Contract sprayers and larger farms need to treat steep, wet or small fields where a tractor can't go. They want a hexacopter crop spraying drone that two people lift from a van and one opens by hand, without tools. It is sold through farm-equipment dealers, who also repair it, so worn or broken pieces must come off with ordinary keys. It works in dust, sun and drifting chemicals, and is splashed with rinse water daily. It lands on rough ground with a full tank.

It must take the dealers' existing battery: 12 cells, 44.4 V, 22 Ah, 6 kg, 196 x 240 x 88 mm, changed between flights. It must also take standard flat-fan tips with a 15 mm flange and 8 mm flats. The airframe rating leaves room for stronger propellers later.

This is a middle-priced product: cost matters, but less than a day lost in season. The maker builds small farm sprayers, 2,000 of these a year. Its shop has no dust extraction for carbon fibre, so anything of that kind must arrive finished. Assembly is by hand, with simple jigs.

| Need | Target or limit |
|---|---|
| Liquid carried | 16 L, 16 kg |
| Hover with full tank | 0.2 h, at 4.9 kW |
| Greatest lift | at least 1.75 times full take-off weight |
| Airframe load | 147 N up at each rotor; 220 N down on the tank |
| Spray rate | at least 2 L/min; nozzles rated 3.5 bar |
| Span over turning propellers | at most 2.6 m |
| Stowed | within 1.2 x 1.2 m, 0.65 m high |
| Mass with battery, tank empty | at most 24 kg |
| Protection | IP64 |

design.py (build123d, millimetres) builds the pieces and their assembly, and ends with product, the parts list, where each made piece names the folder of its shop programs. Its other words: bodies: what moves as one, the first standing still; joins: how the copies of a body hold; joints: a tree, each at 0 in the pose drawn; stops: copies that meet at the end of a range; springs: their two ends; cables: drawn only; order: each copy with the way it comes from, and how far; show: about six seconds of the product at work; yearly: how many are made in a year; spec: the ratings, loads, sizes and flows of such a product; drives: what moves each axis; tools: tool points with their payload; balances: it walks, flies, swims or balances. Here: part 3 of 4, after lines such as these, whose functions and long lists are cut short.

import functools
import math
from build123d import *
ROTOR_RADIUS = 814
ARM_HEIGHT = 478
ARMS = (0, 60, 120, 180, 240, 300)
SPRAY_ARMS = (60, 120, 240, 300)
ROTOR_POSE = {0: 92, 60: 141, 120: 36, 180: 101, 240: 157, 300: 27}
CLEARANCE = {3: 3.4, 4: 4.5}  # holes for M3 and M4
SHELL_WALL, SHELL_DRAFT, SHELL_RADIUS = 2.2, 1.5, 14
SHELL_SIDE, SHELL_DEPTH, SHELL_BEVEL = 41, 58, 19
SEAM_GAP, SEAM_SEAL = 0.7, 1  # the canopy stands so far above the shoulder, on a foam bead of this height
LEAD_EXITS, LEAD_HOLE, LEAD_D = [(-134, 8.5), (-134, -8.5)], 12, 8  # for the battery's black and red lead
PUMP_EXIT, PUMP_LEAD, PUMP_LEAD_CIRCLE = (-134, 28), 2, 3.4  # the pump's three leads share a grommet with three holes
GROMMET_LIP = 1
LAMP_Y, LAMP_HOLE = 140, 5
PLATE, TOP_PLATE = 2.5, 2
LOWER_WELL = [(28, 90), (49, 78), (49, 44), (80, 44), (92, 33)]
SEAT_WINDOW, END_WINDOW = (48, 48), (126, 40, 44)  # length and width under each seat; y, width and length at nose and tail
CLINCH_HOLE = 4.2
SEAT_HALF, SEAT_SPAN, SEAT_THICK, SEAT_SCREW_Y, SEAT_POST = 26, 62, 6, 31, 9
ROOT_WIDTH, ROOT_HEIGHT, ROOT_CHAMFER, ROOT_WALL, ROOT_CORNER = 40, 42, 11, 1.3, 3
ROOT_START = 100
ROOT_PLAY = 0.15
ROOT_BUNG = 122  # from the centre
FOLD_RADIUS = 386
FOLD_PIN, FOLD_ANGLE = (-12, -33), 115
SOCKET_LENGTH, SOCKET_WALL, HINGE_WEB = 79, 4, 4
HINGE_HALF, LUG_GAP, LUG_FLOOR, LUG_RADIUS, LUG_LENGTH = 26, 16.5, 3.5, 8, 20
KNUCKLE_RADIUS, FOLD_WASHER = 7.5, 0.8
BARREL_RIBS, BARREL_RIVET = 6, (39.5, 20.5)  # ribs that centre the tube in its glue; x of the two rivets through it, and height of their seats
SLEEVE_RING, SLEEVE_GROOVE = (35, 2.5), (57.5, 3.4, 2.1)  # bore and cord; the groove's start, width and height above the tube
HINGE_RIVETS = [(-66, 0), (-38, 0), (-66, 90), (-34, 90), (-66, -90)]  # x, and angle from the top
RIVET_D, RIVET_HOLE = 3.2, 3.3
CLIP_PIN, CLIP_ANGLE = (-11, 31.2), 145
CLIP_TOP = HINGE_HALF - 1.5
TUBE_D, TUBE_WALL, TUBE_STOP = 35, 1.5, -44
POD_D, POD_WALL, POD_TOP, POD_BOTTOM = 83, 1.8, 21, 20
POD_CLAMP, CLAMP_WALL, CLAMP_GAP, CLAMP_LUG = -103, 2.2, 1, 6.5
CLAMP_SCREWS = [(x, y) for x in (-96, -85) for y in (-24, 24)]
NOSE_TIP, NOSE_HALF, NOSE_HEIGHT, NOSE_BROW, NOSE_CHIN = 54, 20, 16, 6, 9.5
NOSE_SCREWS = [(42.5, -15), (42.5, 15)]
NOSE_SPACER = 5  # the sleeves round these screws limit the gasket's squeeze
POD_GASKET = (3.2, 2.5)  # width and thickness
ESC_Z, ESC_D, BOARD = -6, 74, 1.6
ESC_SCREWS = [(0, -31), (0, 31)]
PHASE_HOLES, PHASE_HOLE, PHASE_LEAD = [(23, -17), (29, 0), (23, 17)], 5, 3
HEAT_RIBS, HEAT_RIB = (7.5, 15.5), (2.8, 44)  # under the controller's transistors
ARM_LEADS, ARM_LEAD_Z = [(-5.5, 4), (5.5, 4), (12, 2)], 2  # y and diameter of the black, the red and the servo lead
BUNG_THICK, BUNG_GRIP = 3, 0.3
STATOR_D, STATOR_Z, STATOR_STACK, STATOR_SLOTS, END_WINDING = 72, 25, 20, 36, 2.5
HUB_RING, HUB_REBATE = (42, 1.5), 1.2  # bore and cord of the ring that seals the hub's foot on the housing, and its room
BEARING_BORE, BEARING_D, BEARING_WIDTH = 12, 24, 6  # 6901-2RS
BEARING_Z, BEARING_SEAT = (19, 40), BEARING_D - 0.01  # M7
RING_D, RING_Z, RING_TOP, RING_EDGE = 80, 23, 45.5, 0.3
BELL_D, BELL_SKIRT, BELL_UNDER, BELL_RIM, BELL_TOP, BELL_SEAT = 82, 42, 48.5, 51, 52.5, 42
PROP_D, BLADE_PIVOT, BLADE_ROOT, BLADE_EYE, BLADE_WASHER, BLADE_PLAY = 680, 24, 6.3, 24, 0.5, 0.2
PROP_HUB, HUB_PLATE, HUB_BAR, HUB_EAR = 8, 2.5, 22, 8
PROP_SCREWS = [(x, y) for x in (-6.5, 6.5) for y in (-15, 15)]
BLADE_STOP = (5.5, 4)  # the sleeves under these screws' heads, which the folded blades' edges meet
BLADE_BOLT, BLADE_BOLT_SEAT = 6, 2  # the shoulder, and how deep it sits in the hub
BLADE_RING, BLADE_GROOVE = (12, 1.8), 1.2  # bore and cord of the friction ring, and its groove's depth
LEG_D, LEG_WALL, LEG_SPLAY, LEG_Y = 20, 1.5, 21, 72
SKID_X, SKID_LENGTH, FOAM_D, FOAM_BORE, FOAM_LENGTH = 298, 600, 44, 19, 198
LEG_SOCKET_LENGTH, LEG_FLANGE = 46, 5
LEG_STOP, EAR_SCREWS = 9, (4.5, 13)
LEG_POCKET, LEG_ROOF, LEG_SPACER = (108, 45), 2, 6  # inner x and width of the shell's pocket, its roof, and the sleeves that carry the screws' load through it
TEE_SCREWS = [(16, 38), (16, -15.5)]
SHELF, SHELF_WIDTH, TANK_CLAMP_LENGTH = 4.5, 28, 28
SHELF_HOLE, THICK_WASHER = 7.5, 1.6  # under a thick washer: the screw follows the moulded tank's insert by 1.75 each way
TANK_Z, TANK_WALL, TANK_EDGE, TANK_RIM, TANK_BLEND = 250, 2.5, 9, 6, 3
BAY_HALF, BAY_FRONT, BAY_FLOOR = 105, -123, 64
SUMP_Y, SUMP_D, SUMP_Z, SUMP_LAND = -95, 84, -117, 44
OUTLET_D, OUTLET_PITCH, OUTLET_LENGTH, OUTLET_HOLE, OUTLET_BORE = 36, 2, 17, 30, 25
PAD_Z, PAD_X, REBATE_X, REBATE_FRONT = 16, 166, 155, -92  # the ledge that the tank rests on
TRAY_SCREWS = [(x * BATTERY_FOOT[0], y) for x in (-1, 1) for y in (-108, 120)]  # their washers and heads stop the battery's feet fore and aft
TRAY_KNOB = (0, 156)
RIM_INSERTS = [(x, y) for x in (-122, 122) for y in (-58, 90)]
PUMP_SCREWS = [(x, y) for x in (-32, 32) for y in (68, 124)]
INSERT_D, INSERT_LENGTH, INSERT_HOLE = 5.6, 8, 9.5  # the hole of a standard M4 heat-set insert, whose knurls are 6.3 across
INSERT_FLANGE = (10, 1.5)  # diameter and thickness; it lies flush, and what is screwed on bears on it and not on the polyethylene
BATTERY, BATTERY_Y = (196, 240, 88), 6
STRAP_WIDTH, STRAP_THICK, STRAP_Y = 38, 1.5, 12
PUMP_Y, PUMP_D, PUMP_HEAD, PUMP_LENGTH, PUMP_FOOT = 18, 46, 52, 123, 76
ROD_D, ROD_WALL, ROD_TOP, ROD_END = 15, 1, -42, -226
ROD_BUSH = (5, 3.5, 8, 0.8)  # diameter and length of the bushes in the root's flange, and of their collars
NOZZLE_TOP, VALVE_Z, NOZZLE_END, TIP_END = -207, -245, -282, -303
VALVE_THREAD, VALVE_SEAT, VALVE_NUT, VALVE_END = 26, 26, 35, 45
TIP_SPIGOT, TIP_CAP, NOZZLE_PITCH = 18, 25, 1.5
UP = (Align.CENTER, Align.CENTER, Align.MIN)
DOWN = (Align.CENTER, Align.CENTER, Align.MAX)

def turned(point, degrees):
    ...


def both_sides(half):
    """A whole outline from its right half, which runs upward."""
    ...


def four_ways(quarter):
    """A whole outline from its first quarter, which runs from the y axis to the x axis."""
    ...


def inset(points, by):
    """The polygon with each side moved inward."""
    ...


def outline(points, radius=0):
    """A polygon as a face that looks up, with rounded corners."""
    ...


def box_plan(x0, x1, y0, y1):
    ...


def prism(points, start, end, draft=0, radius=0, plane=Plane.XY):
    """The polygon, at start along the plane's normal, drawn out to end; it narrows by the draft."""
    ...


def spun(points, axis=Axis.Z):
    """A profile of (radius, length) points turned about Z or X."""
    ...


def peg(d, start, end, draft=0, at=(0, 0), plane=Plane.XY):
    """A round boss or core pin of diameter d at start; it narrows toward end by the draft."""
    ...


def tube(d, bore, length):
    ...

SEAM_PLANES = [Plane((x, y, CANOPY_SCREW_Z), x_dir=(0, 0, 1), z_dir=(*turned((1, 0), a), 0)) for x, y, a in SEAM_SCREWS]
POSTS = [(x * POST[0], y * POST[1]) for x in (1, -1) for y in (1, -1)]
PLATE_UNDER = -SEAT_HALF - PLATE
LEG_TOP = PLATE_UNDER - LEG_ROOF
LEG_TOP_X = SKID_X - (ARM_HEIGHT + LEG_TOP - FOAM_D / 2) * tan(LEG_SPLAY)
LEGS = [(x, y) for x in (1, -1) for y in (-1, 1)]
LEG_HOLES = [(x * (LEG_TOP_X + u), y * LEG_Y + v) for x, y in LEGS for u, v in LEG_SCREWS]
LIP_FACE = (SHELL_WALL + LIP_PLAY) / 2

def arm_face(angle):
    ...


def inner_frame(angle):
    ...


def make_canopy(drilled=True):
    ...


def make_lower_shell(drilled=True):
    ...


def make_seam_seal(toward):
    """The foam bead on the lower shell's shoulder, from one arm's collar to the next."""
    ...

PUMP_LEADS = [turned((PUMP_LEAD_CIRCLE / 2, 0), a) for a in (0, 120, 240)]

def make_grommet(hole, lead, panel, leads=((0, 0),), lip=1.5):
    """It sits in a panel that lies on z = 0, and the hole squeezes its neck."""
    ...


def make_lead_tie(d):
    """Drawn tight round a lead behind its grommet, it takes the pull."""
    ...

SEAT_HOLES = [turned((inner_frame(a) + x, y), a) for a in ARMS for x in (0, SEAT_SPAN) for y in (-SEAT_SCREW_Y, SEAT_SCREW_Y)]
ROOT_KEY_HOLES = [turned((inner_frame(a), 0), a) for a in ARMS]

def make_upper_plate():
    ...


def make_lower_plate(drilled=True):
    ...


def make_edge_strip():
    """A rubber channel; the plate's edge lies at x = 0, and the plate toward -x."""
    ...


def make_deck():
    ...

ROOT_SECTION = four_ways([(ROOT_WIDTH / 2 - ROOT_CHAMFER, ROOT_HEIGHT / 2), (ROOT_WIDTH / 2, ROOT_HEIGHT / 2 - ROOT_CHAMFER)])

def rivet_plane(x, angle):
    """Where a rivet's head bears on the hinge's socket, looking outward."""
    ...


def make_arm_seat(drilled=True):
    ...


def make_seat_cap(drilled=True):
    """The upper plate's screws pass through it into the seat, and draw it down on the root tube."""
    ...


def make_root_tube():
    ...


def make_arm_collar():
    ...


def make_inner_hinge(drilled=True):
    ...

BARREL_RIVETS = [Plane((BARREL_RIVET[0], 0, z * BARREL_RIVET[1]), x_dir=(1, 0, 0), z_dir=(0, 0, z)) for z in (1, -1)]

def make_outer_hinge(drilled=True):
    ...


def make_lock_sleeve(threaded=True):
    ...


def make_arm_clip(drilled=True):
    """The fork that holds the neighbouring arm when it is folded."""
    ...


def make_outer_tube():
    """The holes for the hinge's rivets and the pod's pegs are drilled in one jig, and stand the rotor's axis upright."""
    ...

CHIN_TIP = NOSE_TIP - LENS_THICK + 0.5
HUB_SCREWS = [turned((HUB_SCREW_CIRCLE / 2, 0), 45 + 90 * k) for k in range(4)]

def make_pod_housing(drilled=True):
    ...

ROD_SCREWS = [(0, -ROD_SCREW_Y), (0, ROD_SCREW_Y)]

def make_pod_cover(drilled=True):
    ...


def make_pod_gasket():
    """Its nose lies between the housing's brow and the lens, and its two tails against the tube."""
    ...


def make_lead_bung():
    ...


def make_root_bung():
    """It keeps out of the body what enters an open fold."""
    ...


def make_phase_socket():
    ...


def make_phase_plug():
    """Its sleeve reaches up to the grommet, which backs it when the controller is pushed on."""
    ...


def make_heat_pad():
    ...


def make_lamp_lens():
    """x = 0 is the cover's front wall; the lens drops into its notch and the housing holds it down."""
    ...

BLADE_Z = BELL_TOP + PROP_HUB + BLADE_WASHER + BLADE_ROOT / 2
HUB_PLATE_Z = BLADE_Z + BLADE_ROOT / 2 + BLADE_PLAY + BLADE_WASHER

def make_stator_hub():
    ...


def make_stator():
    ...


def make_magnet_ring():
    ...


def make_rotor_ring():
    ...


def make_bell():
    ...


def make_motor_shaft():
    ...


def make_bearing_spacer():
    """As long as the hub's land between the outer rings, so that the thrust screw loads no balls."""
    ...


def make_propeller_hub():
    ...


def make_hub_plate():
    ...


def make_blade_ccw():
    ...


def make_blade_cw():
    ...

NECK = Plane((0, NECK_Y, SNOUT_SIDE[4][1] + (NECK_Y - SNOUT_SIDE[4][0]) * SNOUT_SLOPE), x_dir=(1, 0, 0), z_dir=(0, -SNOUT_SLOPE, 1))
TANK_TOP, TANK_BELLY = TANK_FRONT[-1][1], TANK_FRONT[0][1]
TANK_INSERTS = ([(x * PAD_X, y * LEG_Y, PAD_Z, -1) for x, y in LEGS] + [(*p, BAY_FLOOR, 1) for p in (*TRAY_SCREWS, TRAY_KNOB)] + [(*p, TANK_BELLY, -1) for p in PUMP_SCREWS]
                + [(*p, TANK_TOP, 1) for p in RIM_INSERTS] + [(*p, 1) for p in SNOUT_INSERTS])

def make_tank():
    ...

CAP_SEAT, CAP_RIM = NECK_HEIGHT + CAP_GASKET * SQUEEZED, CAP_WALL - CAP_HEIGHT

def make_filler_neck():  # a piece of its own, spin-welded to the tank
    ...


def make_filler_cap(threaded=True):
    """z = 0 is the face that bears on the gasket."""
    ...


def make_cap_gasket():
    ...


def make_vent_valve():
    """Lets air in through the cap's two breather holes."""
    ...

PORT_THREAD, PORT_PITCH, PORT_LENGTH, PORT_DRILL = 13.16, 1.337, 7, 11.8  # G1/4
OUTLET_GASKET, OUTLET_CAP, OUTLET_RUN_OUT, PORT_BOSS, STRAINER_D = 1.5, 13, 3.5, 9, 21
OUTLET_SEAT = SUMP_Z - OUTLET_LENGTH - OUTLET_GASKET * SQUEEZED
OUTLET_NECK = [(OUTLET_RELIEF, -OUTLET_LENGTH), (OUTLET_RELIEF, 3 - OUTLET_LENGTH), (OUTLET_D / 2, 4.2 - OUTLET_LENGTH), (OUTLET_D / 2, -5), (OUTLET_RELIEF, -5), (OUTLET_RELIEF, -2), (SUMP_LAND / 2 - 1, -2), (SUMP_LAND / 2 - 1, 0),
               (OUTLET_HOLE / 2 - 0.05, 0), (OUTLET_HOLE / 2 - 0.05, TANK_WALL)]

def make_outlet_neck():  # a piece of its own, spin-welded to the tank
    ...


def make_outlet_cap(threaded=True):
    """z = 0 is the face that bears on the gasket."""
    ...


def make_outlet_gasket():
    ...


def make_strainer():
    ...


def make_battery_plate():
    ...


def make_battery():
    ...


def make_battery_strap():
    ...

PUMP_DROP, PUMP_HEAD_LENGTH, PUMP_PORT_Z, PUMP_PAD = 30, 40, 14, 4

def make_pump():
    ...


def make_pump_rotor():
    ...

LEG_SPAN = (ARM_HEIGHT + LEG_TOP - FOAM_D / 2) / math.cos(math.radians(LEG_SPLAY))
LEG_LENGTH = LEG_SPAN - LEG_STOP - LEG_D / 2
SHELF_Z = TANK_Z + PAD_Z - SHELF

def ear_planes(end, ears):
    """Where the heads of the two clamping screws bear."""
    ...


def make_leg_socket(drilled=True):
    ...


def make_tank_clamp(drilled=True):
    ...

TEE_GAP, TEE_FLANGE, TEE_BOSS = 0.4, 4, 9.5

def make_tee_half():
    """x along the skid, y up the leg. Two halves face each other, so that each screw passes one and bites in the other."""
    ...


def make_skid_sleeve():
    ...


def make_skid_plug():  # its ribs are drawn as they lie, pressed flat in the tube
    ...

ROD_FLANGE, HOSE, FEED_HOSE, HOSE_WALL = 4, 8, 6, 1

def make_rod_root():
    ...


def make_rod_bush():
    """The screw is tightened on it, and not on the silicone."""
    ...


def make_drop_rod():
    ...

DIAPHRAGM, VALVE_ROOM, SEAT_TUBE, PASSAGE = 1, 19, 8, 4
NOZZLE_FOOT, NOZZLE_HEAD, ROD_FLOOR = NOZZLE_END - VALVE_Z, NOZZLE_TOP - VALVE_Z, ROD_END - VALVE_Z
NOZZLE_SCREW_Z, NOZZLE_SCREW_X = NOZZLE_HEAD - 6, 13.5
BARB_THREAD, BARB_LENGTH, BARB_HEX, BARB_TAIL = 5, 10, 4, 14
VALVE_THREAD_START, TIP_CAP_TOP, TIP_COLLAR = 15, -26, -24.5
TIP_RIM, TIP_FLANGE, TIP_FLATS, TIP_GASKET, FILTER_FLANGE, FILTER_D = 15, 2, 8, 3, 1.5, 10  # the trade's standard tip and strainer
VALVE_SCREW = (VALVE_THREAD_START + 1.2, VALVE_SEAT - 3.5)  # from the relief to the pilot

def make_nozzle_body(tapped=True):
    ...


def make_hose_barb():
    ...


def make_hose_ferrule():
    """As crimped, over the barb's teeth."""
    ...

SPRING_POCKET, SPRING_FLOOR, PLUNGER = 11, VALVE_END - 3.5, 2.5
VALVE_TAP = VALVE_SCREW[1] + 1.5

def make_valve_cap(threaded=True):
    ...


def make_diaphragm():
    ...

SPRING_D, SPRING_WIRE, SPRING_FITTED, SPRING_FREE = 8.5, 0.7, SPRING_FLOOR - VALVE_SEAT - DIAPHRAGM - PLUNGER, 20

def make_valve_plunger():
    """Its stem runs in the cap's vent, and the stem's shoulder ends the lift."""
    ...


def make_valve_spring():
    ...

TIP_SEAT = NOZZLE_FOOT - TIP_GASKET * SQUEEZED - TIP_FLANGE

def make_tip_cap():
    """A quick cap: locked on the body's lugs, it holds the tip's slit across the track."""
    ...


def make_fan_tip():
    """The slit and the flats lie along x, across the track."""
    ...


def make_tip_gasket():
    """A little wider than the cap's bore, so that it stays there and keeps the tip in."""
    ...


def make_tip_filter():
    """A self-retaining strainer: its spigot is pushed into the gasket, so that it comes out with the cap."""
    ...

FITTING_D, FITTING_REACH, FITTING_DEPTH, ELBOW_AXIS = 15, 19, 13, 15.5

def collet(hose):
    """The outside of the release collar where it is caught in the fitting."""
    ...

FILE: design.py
def fitting(body, mouths, hoses=(HOSE, HOSE, HOSE)):
    with BuildPart() as part:
        add(body)
        add([peg(FITTING_D, 5, FITTING_REACH, plane=p) for p in mouths] + [peg(FITTING_D - 3, 0, 5, plane=p) for p in mouths])
        add([hole for p, d in zip(mouths, hoses) for hole in (peg(d, FITTING_REACH - FITTING_DEPTH, FITTING_REACH, plane=p), peg(d - 2 * HOSE_WALL, -2, FITTING_REACH, plane=p))], mode=Mode.SUBTRACT)
        add([p.location * spun([(0, FITTING_REACH), *collet(d), (0, FITTING_REACH - 4)]) for p, d in zip(mouths, hoses)], mode=Mode.SUBTRACT)
    return part.part


ELBOW_MOUTH = Plane((0, 0, ELBOW_AXIS), x_dir=(0, 1, 0), z_dir=(1, 0, 0))
REDUCER_MOUTHS = [Plane.YZ, -Plane.YZ]
TEE_MOUTHS = [Plane.YZ, -Plane.YZ, Plane.XY]


def make_hose_elbow():
    with BuildPart() as stud:
        with BuildSketch():
            RegularPolygon(8, 6, major_radius=False)
        extrude(amount=5.5)
        add([peg(PORT_THREAD, 0, -PORT_LENGTH), peg(FITTING_D - 1, 0, ELBOW_AXIS + 6.5)])
        add(peg(5.6, -PORT_LENGTH, ELBOW_AXIS + 2), mode=Mode.SUBTRACT)
    return fitting(stud.part, [ELBOW_MOUTH])


def make_hose_reducer():
    return fitting(peg(FITTING_D - 3, -2, 2, plane=Plane.YZ), REDUCER_MOUTHS, (FEED_HOSE, HOSE))


def make_hose_tee():
    return fitting(peg(FITTING_D - 3, -2, 2, plane=Plane.YZ), TEE_MOUTHS)


def make_release_collar(hose=HOSE):
    bore = hose / 2 + 0.1
    return spun([(bore, FITTING_REACH - 4), *collet(hose)[::-1], (bore + 1.4, FITTING_REACH + 1), (bore + 3.1, FITTING_REACH + 1), (bore + 3.1, FITTING_REACH + 3.5), (bore, FITTING_REACH + 3.5)])


TIE_RADIUS, TIE_HOSE_Z = 284, -ROOT_HEIGHT / 2 - HOSE / 2 - 0.3


def make_hose_tie():
    loop = [p for p in ROOT_SECTION if p[1] > -ROOT_HEIGHT / 2]
    loop = both_sides([(4, TIE_HOSE_Z - HOSE / 2 - 0.3)] + [p for p in loop if p[0] > 0])
    with BuildPart() as tie:
        with BuildSketch(Plane.YZ):
            add(outline(inset(loop, -1.2), ROOT_CORNER + 1.2))
            add(outline(loop, ROOT_CORNER), mode=Mode.SUBTRACT)
        extrude(amount=1.8, both=True)
    return tie.part


P_CLIP = (12, 1.4, 15.5, 21.5)  # width, thickness, and from the axis to the screw and to the legs' end


def make_tee_clip():
    """A P-clip, drawn shut round a tee's barrel; its legs lie toward +x."""
    width, thick, screw_x, end = P_CLIP
    with BuildPart() as clip:
        with BuildSketch(Plane.XZ):
            add(outline(box_plan(0, end, 0, 2 * thick)))
            with Locations((0, FITTING_D / 2 + thick)):
                Circle(FITTING_D / 2 + thick)
                Circle(FITTING_D / 2, mode=Mode.SUBTRACT)
        extrude(amount=width / 2, both=True)
        fillet(clip.edges().filter_by(Axis.Z).group_by(Axis.X)[-1], 0.4 * width)
        with Locations((screw_x, 0)):
            Hole(CLEARANCE[4] / 2)
    return clip.part


# ---- Boards and electronics, all inside the covers ----

PDB_THICK, PDB_SPACER = 2, 5
PDB_Z = -SEAT_HALF + PDB_SPACER
PDB_TOP = PDB_Z + PDB_THICK
PDB_PLAN = four_ways([(24, 76), (67, 64), (72, 20)])
POST_LENGTH = SEAT_HALF - PDB_TOP
SOCKET_RADIUS, XT90, XT90_PITCH, XT90_SOCKET, XT90_PLUG = 62, (10, 21), 11, 15, 13
SOCKET_PINS = [[turned((SOCKET_RADIUS, side * XT90_PITCH / 2), a) for side in (1, -1)] for a in ARMS]
BATTERY_PADS = [(-46, y) for x, y in LEAD_EXITS]  # side by side, so that the leads' fields cancel at the compass
BOARD_HOLE, BATTERY_HOLE, SOCKET_HOLE = 3.2, 6.5, 4.7
FUSE_ROWS = [s * y for s in (1, -1) for y in (34, 47, 66)]  # y of each arm's fuse, between the power sockets
FUSE, FUSE_PITCH, FUSE_BODY, FUSE_SINK = (41, 12, 1), 30, (18, 12, 9), 4  # the strip, its screws' distance, the body, and how far that hangs below the strip
FUSE_TERMINAL = (9, 8)  # width and height
FUSE_SCREWS = [(x * FUSE_PITCH / 2, y) for y in FUSE_ROWS for x in (-1, 1)]
CONTROLLER, CONTROLLER_AT = (40, 53, 21), (-19, 0)
POWER_MODULE, POWER_MODULE_AT = (34, 53, 15), (22, 0)
SIGNAL_PLUG, SIGNAL_DEPTH = (8, 2.6, 14), 7
SIGNAL_PORTS = [(0, 4.2 * (k - 5)) for k in range(10)]
CAN_PLUG, CAN_PORT = (7.5, 4.2, 10), (0, 21.5)
ANTENNA, ANTENNA_AT = (58, 16), (0, 133)  # at the tail, away from the board and the battery's leads
RECEIVER, RECEIVER_AT = (46, 28, 13), (0, -40)
STATUS_LAMP = (26, 26, 9)
ESC_NOSE, ESC_BACK, ESC_LEAD_HOLE = (47, 10.5), -33, 3
ESC_POWER_PADS, ESC_SIGNAL_PAD = [(-26.5, y) for y, d in ARM_LEADS[:2]], (-27, 16)


def make_distribution_board():
    with BuildPart() as board:
        with BuildSketch():
            add(outline(PDB_PLAN))
            for places, d in ((POSTS, BOARD_HOLE), (BATTERY_PADS, BATTERY_HOLE), ([pin for pins in SOCKET_PINS for pin in pins], SOCKET_HOLE)):
                with Locations(*places):
                    Circle(d / 2, mode=Mode.SUBTRACT)
        extrude(amount=PDB_THICK)
    return board.part


def make_motor_controller():
    with BuildPart() as board:
        with BuildSketch() as plan:
            Circle(ESC_D / 2)
            add(outline(box_plan(0, ESC_NOSE[0], -ESC_NOSE[1], ESC_NOSE[1])))
            add(outline(box_plan(-ESC_D, ESC_BACK, -ESC_D, ESC_D)), mode=Mode.SUBTRACT)
            fillet(plan.vertices().filter_by(lambda v: 0 < v.X < ESC_NOSE[0] - 1), 2)
            with Locations(*ESC_SCREWS):
                Circle(BOARD_HOLE / 2, mode=Mode.SUBTRACT)
            with Locations(*ESC_POWER_PADS, *PHASE_HOLES):
                Circle(ESC_LEAD_HOLE / 2, mode=Mode.SUBTRACT)
        extrude(amount=BOARD)
    return board.part


def module(size, pockets=()):
    """An electronic module in its case, with its sockets."""
    with BuildPart() as case:
        with BuildSketch():
            RectangleRounded(*size[:2], 3)
        extrude(amount=size[2])
        chamfer(case.edges().group_by(Axis.Z)[-1], 1)
        for (x, y), plug in pockets:
            with Locations((x, y, size[2])):
                Box(plug[0] - 0.04, plug[1] - 0.04, SIGNAL_DEPTH, align=DOWN, mode=Mode.SUBTRACT)
    return case.part


def make_flight_controller():
    return module(CONTROLLER, [(port, SIGNAL_PLUG) for port in SIGNAL_PORTS] + [(CAN_PORT, CAN_PLUG)])


def make_antenna():
    r, high = ANTENNA[0] / 2, ANTENNA[1]
    return spun([(0, 0), (r - 2, 0), (r, 2), (r, high - 6), (r - 8, high), (0, high)])


def xt90(start, end, by=0):
    """The keyed outline of an XT90 plug."""
    x, y = XT90[0] / 2, XT90[1] / 2
    return prism(inset([(-x, -y), (x, -y), (x, y - 2.5), (x - 2.5, y), (2.5 - x, y), (-x, y - 2.5)], by), start, end)


def make_power_socket():
    with BuildPart() as socket:
        add(xt90(0, XT90_SOCKET))
        add(xt90(4, XT90_SOCKET, 1), mode=Mode.SUBTRACT)
    return socket.part


def make_power_plug():
    with BuildPart() as plug:
        add([xt90(4, XT90_SOCKET, 0.98), xt90(XT90_SOCKET, XT90_SOCKET + XT90_PLUG)])
    return plug.part


def make_fuse_terminal():
    width, high = FUSE_TERMINAL
    with BuildPart() as terminal:
        Box(width, width, high, align=UP)
        Hole(5 / 2)
    return terminal.part


def make_arm_fuse():
    """z = 0 is the face that lies on the two terminals."""
    with BuildPart() as strip:
        Box(*FUSE, align=UP)
        with GridLocations(FUSE_PITCH, 0, 2, 1):
            Hole(5.3 / 2)
        with Locations((0, 0, -FUSE_SINK)):
            Box(*FUSE_BODY, align=UP)
    return strip.part


def make_signal_plug(size=SIGNAL_PLUG):
    with BuildPart() as plug:
        Box(*size, align=UP)
    return plug.part


BATTERY_PLUG = 56


def make_battery_plug():
    """A mated pair of single-pole plugs with 10 mm contacts."""
    return spun([(0, 0), (5.2, 0), (7.5, 6), (7.5, 26), (6.8, 28), (7.5, 30), (7.5, BATTERY_PLUG - 6), (5.2, BATTERY_PLUG), (0, BATTERY_PLUG)])


PUMP_PLUG = (11, 6, 34)


def make_pump_plug():
    """A mated pair of MR30 three-pole plugs."""
    with BuildPart() as plug:
        with BuildSketch():
            SlotOverall(*PUMP_PLUG[:2])
        extrude(amount=PUMP_PLUG[2])
    return plug.part


# ---- Standard parts ----

def screw(d, length, head, high, key, crown):
    with BuildPart() as part:
        add(spun([(0, -length), (d * 0.39, -length), (d / 2, d * 0.11 - length), (d / 2, 0), (head / 2, 0), *crown, (0, high)]))
        with BuildSketch(Plane.XY.offset(high)):
            RegularPolygon(key / 2, 6, major_radius=False)
        extrude(amount=-high * 0.55, mode=Mode.SUBTRACT)
    return part.part


@functools.cache
def cap_screw(d, length):
    head, key = {3: (5.5, 2.5), 4: (7, 3), 6: (10, 5)}[d]
    return screw(d, length, head, d, key, [(head / 2, d * 0.9), (head * 0.45, d)])


@functools.cache
def button_screw(d, length):
    head, high = 1.9 * d, 0.55 * d
    return screw(d, length, head, high, {3: 2, 4: 2.5, 5: 3}[d], [(head / 2, high * 0.15), (head * 0.45, high * 0.42), (head * 0.34, high * 0.8), (head * 0.22, high)])


def tapping_screw(length):
    with BuildPart() as part:
        add(spun([(0, -length), (0.3, -length), (1.45, 2.3 - length), (1.45, 0), (2.75, 0), (2.75, 1.4), (1.8, 2.4), (0, 2.4)]))
        with Locations((0, 0, 2.4)):
            Box(3, 0.6, 2.4, mode=Mode.SUBTRACT)
            Box(0.6, 3, 2.4, mode=Mode.SUBTRACT)
    return part.part


BLADE_SHOULDER, BLADE_THREAD = BLADE_BOLT_SEAT + BLADE_ROOT + BLADE_PLAY + 2 * BLADE_WASHER + HUB_PLATE, 5.5


def make_blade_bolt():
    with BuildPart() as bolt:
        add(screw(5, BLADE_SHOULDER + BLADE_THREAD, 11, 2.5, 3, [(5.5, 1.7), (4.7, 2.5)]))
        Cylinder(BLADE_BOLT / 2 - 0.01, BLADE_SHOULDER, align=DOWN)
    return bolt.part


def lock_nut(d):
    flats, body, high = {4: (7, 3.2, 5), 6: (10, 5.2, 7)}[d]
    with BuildPart() as nut:
        with BuildSketch():
            RegularPolygon(flats / 2, 6, major_radius=False)
        extrude(amount=body)
        Cylinder(0.45 * flats, high, align=UP)
        Hole(d / 2)
    return nut.part


def make_deck_post():
    with BuildPart() as post:
        with BuildSketch():
            RegularPolygon(2.75, 6, major_radius=False)
        extrude(amount=POST_LENGTH)
        add([peg(3, 0, 10), peg(3, POST_LENGTH, POST_LENGTH - 10)], mode=Mode.SUBTRACT)
    return post.part


def make_o_ring(bore, cord):
    with BuildPart() as ring:
        Torus((bore + cord) / 2, cord / 2)
    return ring.part


def make_rivet(grip):
    """A blind rivet as set, swollen behind the tube's wall."""
    r, back = RIVET_D / 2, -grip
    return spun([(0, 0.4), (1, 0.4), (1, 1.3), (2.2, 1.05), (3.35, 0.45), (3.35, 0), (r, 0), (r, back), (2.1, back - 0.4), (2.3, back - 1.3), (1.7, back - RIVET_D), (1.3, back - 4.4), (0, back - 4.4)])


def make_insert(d, hole, length):
    return spun([(d / 2, 0), (hole / 2, 0), (hole / 2, -length), (d / 2, -length)])


def make_tank_insert():
    flange, thick = INSERT_FLANGE
    with BuildPart() as insert:
        add([make_insert(4, INSERT_D, INSERT_LENGTH), spun(box_plan(2, flange / 2, -thick, 0))])
    return insert.part


def make_clinch_nut():
    return spun([(1.5, -0.9), (CLINCH_HOLE / 2, -0.9), (CLINCH_HOLE / 2, 0), (3.15, 0), (3.15, 1.5), (1.5, 1.5)])


def make_tray_knob():
    with BuildPart() as knob:
        add(spun([(0, -10), (1.6, -10), (2, -9.6), (2, 0), (4, 0), (4, 6), (7.6, 6), (8, 6.4), (8, 9.1), (7.6, 9.5), (0, 9.5)]))
        with Locations((0, 0, 8)), PolarLocations(8, 46):
            Box(0.6, 0.6, 4, rotation=(0, 0, 45), mode=Mode.SUBTRACT)
    return knob.part


# ---- Places ----

FLIP, ALONG_X = Rot(180, 0, 0), Rot(0, 90, 0)
BODY, TANK = Pos(0, 0, ARM_HEIGHT), Pos(0, 0, TANK_Z)
ARM = {a: BODY * Rot(0, 0, a) for a in ARMS}
FOLD = {a: ARM[a] * Pos(FOLD_RADIUS, 0) for a in ARMS}
POD = {a: ARM[a] * Pos(ROTOR_RADIUS, 0) for a in ARMS}
ROTOR = {a: POD[a] * Rot(0, 0, ROTOR_POSE[a] - a) for a in ARMS}
BLADES = {a: [ROTOR[a] * Rot(0, 0, turn) * Pos(BLADE_PIVOT, 0, BLADE_Z) for turn in (0, 180)] for a in ARMS}
NOZZLE = {a: POD[a] * Pos(0, 0, VALVE_Z) * Rot(0, 0, (0 if 90 < a < 270 else 180) - a) for a in SPRAY_ARMS}
LEG = [Pos(x * LEG_TOP_X, y * LEG_Y, ARM_HEIGHT + LEG_TOP) * Rot(0, 0, 90 - 90 * x) * Rot(0, -LEG_SPLAY, 0) for x, y in LEGS]
TANK_CLAMP = [leg * Pos(0, 0, (SHELF_Z - ARM_HEIGHT - LEG_TOP) / math.cos(math.radians(LEG_SPLAY))) for leg in LEG]
TEE = [leg * Pos(0, 0, -LEG_SPAN) * Plane.YZ.location * Rot(0, turn, 0) for leg in LEG for turn in (0, 180)]
SKID_END = [Pos(x * SKID_X, y * SKID_LENGTH / 2, FOAM_D / 2) * Rot(-90 * y, 0, 0) for x, y in LEGS]

CAP = TANK * NECK.location * Pos(0, 0, CAP_SEAT)
OUTLET = TANK * Pos(0, SUMP_Y, OUTLET_SEAT)
TRAY_TOP = TANK_Z + BAY_FLOOR + PLATE
PUMP = TANK * Pos(0, PUMP_Y, TANK_BELLY - PUMP_DROP) * Rot(90, 0, 0) * Rot(0, 180, 0)
ELBOWS = [OUTLET * Pos(0, 0, -PORT_BOSS) * Rot(0, 0, -20) * FLIP,
          *[Pos(s * PUMP_HEAD / 2, PUMP_Y + PUMP_PORT_Z, TANK_Z + TANK_BELLY - PUMP_DROP) * Rot(0, 90 * s, 0) * Rot(0, 0, -90 * s) for s in (1, -1)]]
REDUCER_ON_POD = Pos(-44, 0, -67) * Rot(0, 17, 0)
REDUCER = {a: POD[a] * REDUCER_ON_POD for a in SPRAY_ARMS}
# The first tee hangs low, so that the battery slides out over it; the others are clipped to the tank's rim, beside the battery's way.
CLIP_SCREWS = [TANK * Pos(x, y, TANK_TOP) for x, y in RIM_INSERTS[::-2]]
TEE_CLIPS = [screw * Rot(0, 0, turn) * Pos(-P_CLIP[2], 0) for screw, turn in zip(CLIP_SCREWS, (180, 0))]
HOSE_TEES = [Pos(0, 214, 280) * FLIP, *[Pos(clip.position) * Pos(0, 14, FITTING_D / 2 + P_CLIP[1]) * Rot(0, 0, 90) for clip in TEE_CLIPS]]
ELBOW_ENDS = [place * ELBOW_MOUTH.location for place in ELBOWS]
FEED_ENDS, REDUCER_ENDS = ([place * mouth.location for place in REDUCER.values()] for mouth in REDUCER_MOUTHS)
TEE_ENDS = [[place * mouth.location for mouth in TEE_MOUTHS] for place in HOSE_TEES]
POWER_SOCKET = {a: ARM[a] * Pos(SOCKET_RADIUS, 0, PDB_TOP) for a in ARMS}
*SIGNAL, CAN = [BODY * Pos(CONTROLLER_AT[0] + x, CONTROLLER_AT[1] + y, PDB_TOP + CONTROLLER[2] - SIGNAL_DEPTH) for x, y in (*SIGNAL_PORTS, CAN_PORT)]
SEAT = {a: ARM[a] * Pos(inner_frame(a) + SEAT_SPAN / 2, 0) for a in ARMS}
DECK_TOP = SEAT_HALF + TOP_PLATE
EDGE_STRIPS = [BODY * Pos(-x, 0, PLATE_UNDER) * Rot(0, 0, turn) for x, turn in ((LOWER_WELL[-1][0], 0), (inner_frame(180) + (SEAT_SPAN - SEAT_WINDOW[0]) / 2, 180))]
BLACK_PLUG, RED_PLUG = (Pos(LEAD_EXITS[0][0], -36, z) * Rot(90, 0, 0) for z in (368, 385))
PUMP_PLUG_AT = Pos(-166, PUMP_EXIT[1], 340) * Rot(0, 0, 90)
HOSE_BEND = 28  # the least radius of the 8 mm hoses


def hose_between(start, out, end, back, *corners):
    """A hose pushed home at both ends: it runs straight out of one mouth, round the corners, and straight back into the other."""
    (a0, a1), (b0, b1) = ([(place * Pos(0, 0, z)).position for z in (FITTING_REACH - FITTING_DEPTH, reach)] for place, reach in ((start, out), (end, back)))
    with BuildPart() as hose:
        with BuildLine():
            FilletPolyline(a0, a1, *corners, b1, b0, radius=HOSE_BEND)
        with BuildSketch(Plane(a0, z_dir=a1 - a0)):
            Circle(HOSE / 2)
            Circle(HOSE / 2 - HOSE_WALL, mode=Mode.SUBTRACT)
        sweep()
    return hose.part


def make_suction_hose():
    return hose_between(ELBOW_ENDS[0], 92, ELBOW_ENDS[1], 50, (88, -58, 112))


def make_delivery_hose():
    return hose_between(ELBOW_ENDS[2], 122, TEE_ENDS[0][2], 80)


def make_branch_hose(side):
    return hose_between(TEE_ENDS[0][side < 0], 110, TEE_ENDS[1 if side > 0 else 2][0], 76)


def make_feed_hose():
    """From the reducer through the rod's slot, and down the rod onto the nozzle's barb."""
    reducer = REDUCER_ON_POD * Plane.YZ.location
    start, toward = (reducer * Pos(0, 0, FITTING_REACH - FITTING_DEPTH)).position, (reducer * Pos(0, 0, 1)).position - reducer.position
    with BuildPart() as hose:
        with BuildLine():
            FilletPolyline(start, start - toward * (start.X / toward.X), (0, 0, ROD_END + BARB_HEX), radius=20)
        with BuildSketch(Plane(start, z_dir=toward)):
            Circle(FEED_HOSE / 2)
            Circle(FEED_HOSE / 2 - HOSE_WALL, mode=Mode.SUBTRACT)
        sweep()
    return hose.part


if __name__ == "__main__":
    seat, root_tube, collar, inner_hinge, outer_hinge, sleeve, clip = make_arm_seat(), make_root_tube(), make_arm_collar(), make_inner_hinge(), make_outer_hinge(), make_lock_sleeve(), make_arm_clip()
    housing, cover, pod_gasket, lens, controller = make_pod_housing(), make_pod_cover(), make_pod_gasket(), make_lamp_lens(), make_motor_controller()
    stator_hub, stator, magnets, rotor_ring, bell, shaft = make_stator_hub(), make_stator(), make_magnet_ring(), make_rotor_ring(), make_bell(), make_motor_shaft()
    propeller_hub, hub_plate, blade_ccw, blade_cw, blade_bolt = make_propeller_hub(), make_hub_plate(), make_blade_ccw(), make_blade_cw(), make_blade_bolt()
    leg_socket, tank_clamp, tee_half, skid_sleeve, skid_plug = make_leg_socket(), make_tank_clamp(), make_tee_half(), make_skid_sleeve(), make_skid_plug()
    rod_root, drop_rod, nozzle_body, valve_cap, diaphragm, plunger = make_rod_root(), make_drop_rod(), make_nozzle_body(), make_valve_cap(), make_diaphragm(), make_valve_plunger()
    spring, tip_cap, fan_tip, tip_filter = make_valve_spring(), make_tip_cap(), make_fan_tip(), make_tip_filter()
    elbow, reducer, hose_tee, release_collar, hose_tie, barb = make_hose_elbow(), make_hose_reducer(), make_hose_tee(), make_release_collar(), make_hose_tie(), make_hose_barb()
    feed_collar, feed_hose, rod_bush, lead_bung, heat_pad = make_release_collar(FEED_HOSE), make_feed_hose(), make_rod_bush(), make_lead_bung(), make_heat_pad()
    lead_grommet, phase_grommet, lead_tie = make_grommet(LEAD_HOLE, LEAD_D, SHELL_WALL), make_grommet(PHASE_HOLE, PHASE_LEAD, POD_WALL), make_lead_tie(LEAD_D)
    seat_cap, root_bung, flank_seal, clinch_nut, leg_spacer = make_seat_cap(), make_root_bung(), make_seam_seal(30), make_clinch_nut(), tube(LEG_SPACER, 3.2, LEG_ROOF)
    phase_socket, phase_plug, hub_ring, bearing_spacer, blade_stop = make_phase_socket(), make_phase_plug(), make_o_ring(*HUB_RING), make_bearing_spacer(), tube(BLADE_STOP[0], 3.2, BLADE_STOP[1])
    tip_gasket, ferrule, tee_clip, thick_washer, barrel_rivet = make_tip_gasket(), make_hose_ferrule(), make_tee_clip(), tube(12, 4.3, THICK_WASHER), make_rivet(BARREL_RIVET[1] - TUBE_D / 2 + TUBE_WALL)
    sleeve_ring, blade_ring, nose_spacer = make_o_ring(*SLEEVE_RING), make_o_ring(*BLADE_RING), tube(NOSE_SPACER, 3.2, 2 * CLAMP_GAP)
    fuse_terminal, arm_fuse = make_fuse_terminal(), make_arm_fuse()
    power_socket, power_plug, signal_plug, battery_plug, post = make_power_socket(), make_power_plug(), make_signal_plug(), make_battery_plug(), make_deck_post()
    outer_tube, leg, skid = make_outer_tube(), tube(LEG_D, LEG_D - 2 * LEG_WALL, LEG_LENGTH), tube(LEG_D, LEG_D - 2 * LEG_WALL, SKID_LENGTH)
    outer_ring, inner_ring = tube(BEARING_D, 15.9, BEARING_WIDTH), tube(15.8, BEARING_BORE, BEARING_WIDTH)
    shell_insert, tank_insert, spacer = make_insert(3, 4, 3), make_tank_insert(), tube(6, 3.2, PDB_SPACER)
    fold_washer, blade_washer, thrust_washer = tube(12, 6.2, FOLD_WASHER), tube(20, 6.2, BLADE_WASHER), tube(15, 4.3, 1.5)
    fold_nut, clip_nut, rivet, tee_screw, nozzle_screw = lock_nut(6), lock_nut(4), make_rivet(SOCKET_WALL + ROOT_PLAY + ROOT_WALL), tapping_screw(13), tapping_screw(9.5)
    assembly = Compound(children=[
        BODY * make_canopy(),  # Canopy-1
        BODY * make_lower_shell(),  # Lower shell-1
        BODY * make_seam_seal(-90),  # Nose seal-1
        BODY * make_seam_seal(90),  # Tail seal-1
        *[BODY * Pos(0, 0, z) * Rot(0, 0, turn) * over * flank_seal for z, over in ((0, Pos()), (SEAM_SEAL, FLIP)) for turn in (0, 180)],  # Flank seal
        *[BODY * p.location * Pos(0, 0, -LIP_FACE - 0.15) * shell_insert for p in SEAM_PLANES],  # Shell insert
        *[BODY * p.location * Pos(0, 0, -0.05) * button_screw(3, 5) for p in SEAM_PLANES],  # Canopy screw
        *[BODY * Pos(*p, -SHELL_DEPTH) * lead_grommet for p in LEAD_EXITS],  # Lead grommet
        *[BODY * Pos(*p, SHELL_WALL + GROMMET_LIP - SHELL_DEPTH) * lead_tie for p in LEAD_EXITS],  # Lead tie
        BODY * Pos(*PUMP_EXIT, -SHELL_DEPTH) * make_grommet(LEAD_HOLE, PUMP_LEAD, SHELL_WALL, PUMP_LEADS, lip=1.1),  # Pump grommet-1
        BODY * Pos(*PUMP_EXIT, SHELL_WALL + GROMMET_LIP - SHELL_DEPTH) * make_lead_tie(PUMP_LEAD_CIRCLE + PUMP_LEAD),  # Pump lead tie-1
        BODY * Pos(0, 0, SEAT_HALF) * make_upper_plate(),  # Upper plate-1
        BODY * Pos(0, 0, PLATE_UNDER) * make_lower_plate(),  # Lower plate-1
        *[BODY * Pos(*p, -SEAT_HALF) * clinch_nut for p in LEG_HOLES],  # Leg nut
        *[place * make_edge_strip() for place in EDGE_STRIPS],  # Edge strip
        BODY * Pos(0, 0, SEAT_HALF) * make_deck(),  # Deck-1
        *[SEAT[a] * Pos(0, 0, -SEAT_HALF) * seat for a in ARMS],  # Arm seat
        *[SEAT[a] * Pos(0, 0, SEAT_HALF) * FLIP * seat_cap for a in ARMS],  # Seat cap
        *[BODY * Pos(*p, DECK_TOP) * cap_screw(4, 35) for p in SEAT_HOLES],  # Upper plate screw
        *[BODY * Pos(*p, PLATE_UNDER) * FLIP * cap_screw(4, 10) for p in SEAT_HOLES],  # Lower plate screw
        *[BODY * Pos(*p, -SEAT_HALF) * spacer for p in POSTS],  # Board spacer
        BODY * Pos(0, 0, PDB_Z) * make_distribution_board(),  # Distribution board-1
        *[BODY * Pos(*p, PDB_TOP) * post for p in POSTS],  # Deck post
        *[BODY * Pos(*p, PLATE_UNDER - SHELL_WALL) * FLIP * cap_screw(3, 20) for p in POSTS],  # Shell screw
        *[BODY * Pos(*p, DECK_TOP) * button_screw(3, 8) for p in POSTS],  # Deck screw
        *[POWER_SOCKET[a] * power_socket for a in ARMS],  # Power socket
        *[POWER_SOCKET[a] * power_plug for a in ARMS],  # Power plug
        *[BODY * Pos(*p, PDB_TOP) * fuse_terminal for p in FUSE_SCREWS],  # Fuse terminal
        *[BODY * Pos(0, y, PDB_TOP + FUSE_TERMINAL[1]) * arm_fuse for y in FUSE_ROWS],  # Arm fuse
        *[BODY * Pos(*p, PDB_TOP + FUSE_TERMINAL[1] + FUSE[2]) * button_screw(5, 8) for p in FUSE_SCREWS],  # Fuse screw
        BODY * Pos(*CONTROLLER_AT, PDB_TOP) * make_flight_controller(),  # Flight controller-1
        BODY * Pos(*POWER_MODULE_AT, PDB_TOP) * module(POWER_MODULE),  # Power module-1
        *[place * signal_plug for place in SIGNAL],  # Signal plug
        CAN * make_signal_plug(CAN_PLUG),  # Antenna plug-1
        BODY * Pos(*ANTENNA_AT, DECK_TOP) * make_antenna(),  # Satellite antenna-1
        BODY * Pos(*RECEIVER_AT, DECK_TOP) * module(RECEIVER),  # Receiver-1
        BODY * Pos(0, LAMP_Y, -SHELL_DEPTH) * FLIP * module(STATUS_LAMP),  # Status lamp-1
        *[ARM[a] * Pos(ROOT_START, 0) * root_tube for a in ARMS],  # Root tube
        *[ARM[a] * Pos(ROOT_BUNG, 0) * ALONG_X * root_bung for a in ARMS],  # Root bung
        *[BODY * Pos(*p, SEAT_HALF) * cap_screw(4, 8) for p in ROOT_KEY_HOLES],  # Root screw
        *[ARM[a] * Pos(arm_face(a), 0) * collar for a in ARMS],  # Arm collar
        *[FOLD[a] * inner_hinge for a in ARMS],  # Inner hinge
        *[FOLD[a] * rivet_plane(*s).location * rivet for a in ARMS for s in HINGE_RIVETS],  # Hinge rivet
        *[FOLD[a] * Pos(*CLIP_PIN) * clip for a in ARMS],  # Arm clip
        *[FOLD[a] * Pos(*CLIP_PIN, CLIP_TOP) * cap_screw(4, 55) for a in ARMS],  # Clip pin
        *[FOLD[a] * Pos(*CLIP_PIN, -CLIP_TOP) * FLIP * clip_nut for a in ARMS],  # Clip nut
        *[FOLD[a] * Pos(*FOLD_PIN, HINGE_HALF) * cap_screw(6, 60) for a in ARMS],  # Fold pin
        *[FOLD[a] * Pos(*FOLD_PIN, -HINGE_HALF) * FLIP * fold_nut for a in ARMS],  # Fold nut
        *[FOLD[a] * Pos(*FOLD_PIN, z) * fold_washer for a in ARMS for z in (-LUG_GAP, LUG_GAP - FOLD_WASHER)],  # Fold washer
        *[FOLD[a] * outer_hinge for a in ARMS],  # Outer hinge
        *[FOLD[a] * Pos(HINGE_WEB, 0) * ALONG_X * sleeve for a in ARMS],  # Lock sleeve
        *[FOLD[a] * Pos(HINGE_WEB + SLEEVE_GROOVE[0] + SLEEVE_GROOVE[1] / 2, 0) * ALONG_X * sleeve_ring for a in ARMS],  # Sleeve ring
        *[FOLD[a] * Pos(HINGE_WEB, 0) * outer_tube for a in ARMS],  # Outer tube
        *[FOLD[a] * p.location * barrel_rivet for a in ARMS for p in BARREL_RIVETS],  # Barrel rivet
        *[POD[a] * Pos(TUBE_STOP - BUNG_THICK, 0) * ALONG_X * lead_bung for a in ARMS],  # Lead bung
        *[POD[a] * housing for a in ARMS],  # Pod housing
        *[POD[a] * cover for a in ARMS],  # Pod cover
        *[POD[a] * Pos(0, 0, -POD_GASKET[1] / 2) * pod_gasket for a in ARMS],  # Pod gasket
        *[POD[a] * Pos(*p, -CLAMP_GAP) * nose_spacer for a in ARMS for p in NOSE_SCREWS],  # Gasket spacer
        *[POD[a] * Pos(*p, POD_TOP - POD_WALL) * phase_grommet for a in ARMS for p in PHASE_HOLES],  # Phase grommet
        *[POD[a] * Pos(sum(HEAT_RIBS) / 2, 0, ESC_Z) * heat_pad for a in ARMS],  # Heat pad
        *[POD[a] * Pos(CHIN_TIP, 0, -CLAMP_GAP) * lens for a in ARMS],  # Lamp lens
        *[POD[a] * Pos(*p, CLAMP_LUG) * cap_screw(3, 12) for a in ARMS for p in CLAMP_SCREWS],  # Pod clamp screw
        *[POD[a] * Pos(*p, -NOSE_CHIN) * FLIP * button_screw(3, 16) for a in ARMS for p in NOSE_SCREWS],  # Pod cover screw
        *[POD[a] * Pos(0, 0, ESC_Z) * controller for a in ARMS],  # Motor controller
        *[POD[a] * Pos(*p, ESC_Z) * FLIP * button_screw(3, 8) for a in ARMS for p in ESC_SCREWS],  # Controller screw
        *[POD[a] * Pos(*p, ESC_Z + BOARD) * phase_socket for a in ARMS for p in PHASE_HOLES],  # Phase socket
        *[POD[a] * Pos(*p, ESC_Z + BOARD) * phase_plug for a in ARMS for p in PHASE_HOLES],  # Phase plug
        *[POD[a] * stator_hub for a in ARMS],  # Stator hub
        *[POD[a] * Pos(0, 0, POD_TOP + HUB_REBATE / 2) * hub_ring for a in ARMS],  # Hub ring
        *[POD[a] * Pos(*p, POD_TOP - POD_WALL) * FLIP * cap_screw(3, 10) for a in ARMS for p in HUB_SCREWS],  # Stator screw
        *[POD[a] * Pos(0, 0, STATOR_Z) * stator for a in ARMS],  # Stator
        *[POD[a] * Pos(0, 0, z) * outer_ring for a in ARMS for z in BEARING_Z],  # Bearing outer ring
        *[POD[a] * Pos(0, 0, z) * inner_ring for a in ARMS for z in BEARING_Z],  # Bearing inner ring
        *[ROTOR[a] * Pos(0, 0, BEARING_Z[0] + BEARING_WIDTH) * bearing_spacer for a in ARMS],  # Bearing spacer
        *[ROTOR[a] * shaft for a in ARMS],  # Motor shaft
        *[ROTOR[a] * bell for a in ARMS],  # Bell
        *[ROTOR[a] * Pos(0, 0, RING_Z) * rotor_ring for a in ARMS],  # Rotor ring
        *[ROTOR[a] * Pos(0, 0, STATOR_Z) * magnets for a in ARMS],  # Magnet ring
        *[ROTOR[a] * Pos(0, 0, BEARING_Z[0]) * FLIP * thrust_washer for a in ARMS],  # Thrust washer
        *[ROTOR[a] * Pos(0, 0, BEARING_Z[0] - 1.5) * FLIP * cap_screw(4, 10) for a in ARMS],  # Thrust screw
        *[ROTOR[a] * Pos(0, 0, BELL_TOP) * propeller_hub for a in ARMS],  # Propeller hub
        *[ROTOR[a] * Pos(*p, BELL_TOP + PROP_HUB) * blade_stop for a in ARMS for p in PROP_SCREWS],  # Blade stop
        *[ROTOR[a] * Pos(*p, BELL_TOP + PROP_HUB + BLADE_STOP[1]) * cap_screw(3, 16) for a in ARMS for p in PROP_SCREWS],  # Propeller screw
        *[ROTOR[a] * Pos(0, 0, HUB_PLATE_Z) * hub_plate for a in ARMS],  # Hub plate
        *[ROTOR[a] * Pos(0, 0, HUB_PLATE_Z + HUB_PLATE) * button_screw(4, 10) for a in ARMS],  # Hub plate screw
        *[place * blade_ccw for a in ARMS[::2] for place in BLADES[a]],  # Blade CCW
        *[place * blade_cw for a in ARMS[1::2] for place in BLADES[a]],  # Blade CW
        *[place * Pos(0, 0, z) * blade_washer for a in ARMS for place in BLADES[a] for z in (-BLADE_ROOT / 2 - BLADE_WASHER, BLADE_ROOT / 2 + BLADE_PLAY)],  # Blade washer
        *[place * Pos(0, 0, (BLADE_ROOT + BLADE_PLAY - BLADE_GROOVE) / 2) * blade_ring for a in ARMS for place in BLADES[a]],  # Blade ring
        *[place * Pos(0, 0, HUB_PLATE_Z + HUB_PLATE - BLADE_Z) * blade_bolt for a in ARMS for place in BLADES[a]],  # Blade bolt
        *[place * leg_socket for place in LEG],  # Leg socket
        *[BODY * Pos(*p, LEG_TOP) * leg_spacer for p in LEG_HOLES],  # Leg spacer
        *[BODY * Pos(*p, LEG_TOP - LEG_FLANGE) * FLIP * cap_screw(3, 12) for p in LEG_HOLES],  # Leg socket screw
        *[place * Pos(0, 0, -LEG_STOP - LEG_LENGTH) * leg for place in LEG],  # Leg
        *[place * tank_clamp for place in TANK_CLAMP],  # Tank clamp
        *[place * p.location * cap_screw(3, 12) for places, ears in ((LEG, (-LEG_SOCKET_LENGTH, -1)), (TANK_CLAMP, (TANK_CLAMP_LENGTH, 1))) for place in places for p in ear_planes(*ears)],  # Leg clamp screw
        *[place * tee_half for place in TEE],  # Tee half
        *[place * Pos(-x, y, TEE_FLANGE) * tee_screw for place in TEE for x, y in TEE_SCREWS],  # Tee screw
        *[place * FLIP * skid for place in SKID_END[::2]],  # Skid
        *[place * FLIP * skid_sleeve for place in SKID_END],  # Skid sleeve
        *[place * skid_plug for place in SKID_END],  # Skid plug
        TANK * make_tank(),  # Tank-1
        *[TANK * Pos(x, y, z) * Rot(90 - 90 * way, 0, 0) * tank_insert for x, y, z, way in TANK_INSERTS],  # Tank insert
        *[Pos(x * PAD_X, y * LEG_Y, SHELF_Z) * FLIP * thick_washer for x, y in LEGS],  # Tank washer
        *[Pos(x * PAD_X, y * LEG_Y, SHELF_Z - THICK_WASHER) * FLIP * cap_screw(4, 12) for x, y in LEGS],  # Tank screw
        TANK * NECK.location * make_filler_neck(),  # Filler neck-1
        TANK * Pos(0, SUMP_Y, SUMP_Z) * make_outlet_neck(),  # Outlet neck-1
        CAP * make_filler_cap(),  # Filler cap-1
        CAP * FLIP * make_cap_gasket(),  # Cap gasket-1
        CAP * make_vent_valve(),  # Vent valve-1
        OUTLET * make_outlet_cap(),  # Outlet cap-1
        OUTLET * make_outlet_gasket(),  # Outlet gasket-1
        OUTLET * make_strainer(),  # Strainer-1
        TANK * Pos(0, 0, BAY_FLOOR) * make_battery_plate(),  # Battery plate-1
        *[Pos(*p, TRAY_TOP) * thick_washer for p in (*TRAY_SCREWS, TRAY_KNOB)],  # Battery plate washer
        *[Pos(*p, TRAY_TOP + THICK_WASHER) * button_screw(4, 12) for p in TRAY_SCREWS],  # Battery plate screw
        Pos(*TRAY_KNOB, TRAY_TOP + THICK_WASHER) * make_tray_knob(),  # Battery plate knob-1
        Pos(0, BATTERY_Y, TRAY_TOP) * make_battery(),  # Battery-1
        Pos(0, STRAP_Y, TRAY_TOP) * make_battery_strap(),  # Battery strap-1
        RED_PLUG * battery_plug,  # Red plug-1
        BLACK_PLUG * battery_plug,  # Black plug-1
        PUMP * make_pump(),  # Pump-1
        PUMP * make_pump_rotor(),  # Pump rotor-1
        PUMP_PLUG_AT * make_pump_plug(),  # Pump plug-1
        *[TANK * Pos(*p, TANK_BELLY - PUMP_PAD) * FLIP * thick_washer for p in PUMP_SCREWS],  # Pump washer
        *[TANK * Pos(*p, TANK_BELLY - PUMP_PAD - THICK_WASHER) * FLIP * cap_screw(4, 12) for p in PUMP_SCREWS],  # Pump screw
        *[place * elbow for place in ELBOWS],  # Hose elbow
        *[place * reducer for place in REDUCER.values()],  # Hose reducer
        *[place * hose_tee for place in HOSE_TEES],  # Hose tee
        *[place * tee_clip for place in TEE_CLIPS],  # Tee clip
        *[place * Pos(0, 0, 2 * P_CLIP[1]) * button_screw(4, 10) for place in CLIP_SCREWS],  # Tee clip screw
        *[place * release_collar for place in ELBOW_ENDS],  # Elbow collar
        *[place * release_collar for ends in TEE_ENDS for place in ends],  # Tee collar
        *[place * release_collar for place in REDUCER_ENDS],  # Reducer collar
        *[place * feed_collar for place in FEED_ENDS],  # Feed collar
        make_suction_hose(),  # Suction hose-1
        make_delivery_hose(),  # Delivery hose-1
        make_branch_hose(1),  # Right branch hose-1
        make_branch_hose(-1),  # Left branch hose-1
        *[POD[a] * feed_hose for a in SPRAY_ARMS],  # Feed hose
        *[ARM[a] * Pos(TIE_RADIUS, 0) * hose_tie for a in SPRAY_ARMS],  # Hose tie
        *[POD[a] * rod_root for a in SPRAY_ARMS],  # Rod root
        *[POD[a] * Pos(*p, -POD_BOTTOM) * FLIP * rod_bush for a in SPRAY_ARMS for p in ROD_SCREWS],  # Rod root bush
        *[POD[a] * Pos(*p, -POD_BOTTOM - ROD_BUSH[1] - ROD_BUSH[3]) * FLIP * button_screw(3, 8) for a in SPRAY_ARMS for p in ROD_SCREWS],  # Rod root screw
        *[POD[a] * Pos(0, 0, ROD_END) * drop_rod for a in SPRAY_ARMS],  # Drop rod
        *[place * nozzle_body for place in NOZZLE.values()],  # Nozzle body
        *[place * Pos(0, 0, ROD_FLOOR) * barb for place in NOZZLE.values()],  # Hose barb
        *[place * Pos(0, 0, ROD_FLOOR + BARB_HEX + 2) * ferrule for place in NOZZLE.values()],  # Hose ferrule
        *[place * Pos(NOZZLE_SCREW_X, 0, NOZZLE_SCREW_Z) * ALONG_X * nozzle_screw for place in NOZZLE.values()],  # Nozzle screw
        *[place * Pos(VALVE_SEAT, 0) * ALONG_X * diaphragm for place in NOZZLE.values()],  # Diaphragm
        *[place * Pos(VALVE_SEAT + DIAPHRAGM, 0) * ALONG_X * plunger for place in NOZZLE.values()],  # Valve plunger
        *[place * Pos(SPRING_FLOOR - SPRING_FITTED, 0) * ALONG_X * spring for place in NOZZLE.values()],  # Valve spring
        *[place * ALONG_X * valve_cap for place in NOZZLE.values()],  # Valve cap
        *[place * tip_filter for place in NOZZLE.values()],  # Tip filter
        *[place * Pos(0, 0, (NOZZLE_FOOT + TIP_SEAT + TIP_FLANGE - TIP_GASKET) / 2) * tip_gasket for place in NOZZLE.values()],  # Tip gasket
        *[place * fan_tip for place in NOZZLE.values()],  # Fan tip
        *[place * tip_cap for place in NOZZLE.values()],  # Tip cap
    ])


# ---- The product ----

def made(name, material, finish, **more):
    return {name: {"folder": name.lower().replace(" ", "_"), "material": material, "finish": finish, **more}}


def bought(name, sold_as, material=None, finish=None, grams=None, **more):
    return {name: {"bought": sold_as, **{k: v for k, v in dict(material=material, finish=finish, grams=grams).items() if v}, **more}}


def thread(male, d, pitch, start, end):
    return {"male": male, "d": d, "pitch": pitch, "from": list(start), "to": list(end)}


BLUE, BLACK, CARBON, BLACK_ANODISED, BLACK_POWDER, NATURAL, GREEN = "#2a7fe0 paint", "#26282a plastic", "#2c2e30 plastic", "#2b2c2e anodised aluminium", "#242527 paint", "#e4e4e0 plastic", "#25c48a plastic"
NYLON, LAMINATE, DIE_CAST, BAR = "PA6-GF30", "phenolic laminate", "aluminium A380", "aluminium 6061-T6"
STAINLESS = dict(material="stainless steel A2", finish="stainless steel")
PUMP_NAME = "brushless motor 48 V 150 W with diaphragm pump head, 5 L/min, built-in bypass relief valve set to 3.5 bar, IP67, controller and bracket"
BEARING_NAME = "ball bearing 6901-2RS, 12 x 24 x 6, stainless, with two rubber seals"
BULLET_NAME = "gold-plated bullet connector 4 mm, 80 A, socket for boards and sleeved plug"
ELBOW_NAME, TEE_NAME, REDUCER_NAME = "push-in elbow G1/4, 8 mm tube, 10 bar", "push-in tee, 8 mm tube, 10 bar", "push-in union, 8 to 6 mm tube, 10 bar"
THICK_WASHER_NAME = "thick washer DIN 7349, 4.3 x 12 x 1.6"
CLEAR_HOSE = "#c9c3a8 plastic"
COLLAR = dict(material="acetal", finish="#2f62d8 plastic", grams=0.4)
MOTOR_NAME = "frameless outrunner motor 7220, 36 slots, 40 poles, 115 KV, 48 V 2500 W"

PIECES = {
    **made("Canopy", "ABS", BLUE), **made("Lower shell", "ABS", BLUE),
    **made("Upper plate", "aluminium 7075-T6", BLACK_ANODISED), **made("Lower plate", "aluminium 7075-T6", BLACK_ANODISED), **made("Deck", LAMINATE, CARBON), **made("Battery plate", LAMINATE, CARBON),
    **made("Arm seat", DIE_CAST, BLACK_POWDER), **made("Seat cap", DIE_CAST, BLACK_POWDER), **made("Root tube", BAR, BLACK_ANODISED), **made("Arm collar", "rubber EPDM", "black rubber"),
    **made("Inner hinge", NYLON, BLACK), **made("Outer hinge", NYLON, BLACK), **made("Lock sleeve", NYLON, BLACK), **made("Arm clip", "PA6", BLACK),
    **made("Pod housing", DIE_CAST, BLACK_POWDER), **made("Pod cover", DIE_CAST, BLACK_POWDER), **made("Pod gasket", "silicone", "black rubber"), **made("Lamp lens", "PC", "#ff3a30 plastic"),
    **made("Lead bung", "rubber EPDM", "black rubber"), **made("Root bung", "rubber EPDM", "black rubber"), **made("Bearing spacer", BAR, "aluminium"),
    **made("Motor controller", "FR4", "green"), **made("Distribution board", "FR4", "black"),

    **made("Stator hub", BAR, BLACK_ANODISED), **made("Bell", BAR, BLACK_ANODISED), **made("Rotor ring", "mild steel S235", BLACK_POWDER), **made("Motor shaft", "stainless steel 303", "stainless steel"),
    **made("Propeller hub", "aluminium 7075-T6", BLACK_ANODISED), **made("Hub plate", "aluminium 5052-H32", BLACK_ANODISED),
    **made("Blade CCW", NYLON, "#5c666c plastic"), **made("Blade CW", NYLON, "#5c666c plastic"),
    **made("Leg socket", DIE_CAST, BLACK_POWDER), **made("Tank clamp", DIE_CAST, BLACK_POWDER), **made("Tee half", NYLON, BLACK), **made("Skid sleeve", "foam", "#45494a foam"),
    **made("Tank", "HDPE", NATURAL), **made("Filler neck", "HDPE", NATURAL), **made("Filler cap", "PP", BLACK),
    **made("Outlet neck", "HDPE", NATURAL, threads=[thread(True, OUTLET_D, OUTLET_PITCH, (0, 0, OUTLET_NECK[2][1]), (0, 0, OUTLET_NECK[3][1]))]),
    **made("Outlet cap", "PP", NATURAL, threads=[thread(False, OUTLET_D, OUTLET_PITCH, (0, 0, OUTLET_CAP), (0, 0, OUTLET_RUN_OUT)), thread(False, PORT_THREAD, PORT_PITCH, (0, 0, -PORT_BOSS), (0, 0, 0))]),
    **made("Cap gasket", "rubber EPDM", "black rubber"), **made("Outlet gasket", "rubber EPDM", "black rubber"), **made("Diaphragm", "rubber FKM", "black rubber"),
    **made("Rod root", "silicone", "black rubber"), **made("Drop rod", BAR, BLACK_ANODISED),
    **made("Nozzle body", "acetal (POM)", BLACK, threads=[thread(True, VALVE_THREAD, NOZZLE_PITCH, *[(x, 0, 0) for x in VALVE_SCREW]),
                                                         thread(False, BARB_THREAD, 0.8, (0, 0, ROD_FLOOR), (0, 0, ROD_FLOOR - BARB_LENGTH - 1.2))]),
    **made("Valve cap", "acetal (POM)", BLACK, threads=[thread(False, VALVE_THREAD, NOZZLE_PITCH, (0, 0, VALVE_THREAD_START), (0, 0, VALVE_TAP))]),
    **made("Tip cap", "acetal (POM)", GREEN),
    **made("Valve plunger", "acetal (POM)", NATURAL), **made("Valve spring", "stainless steel 304", "stainless steel"),
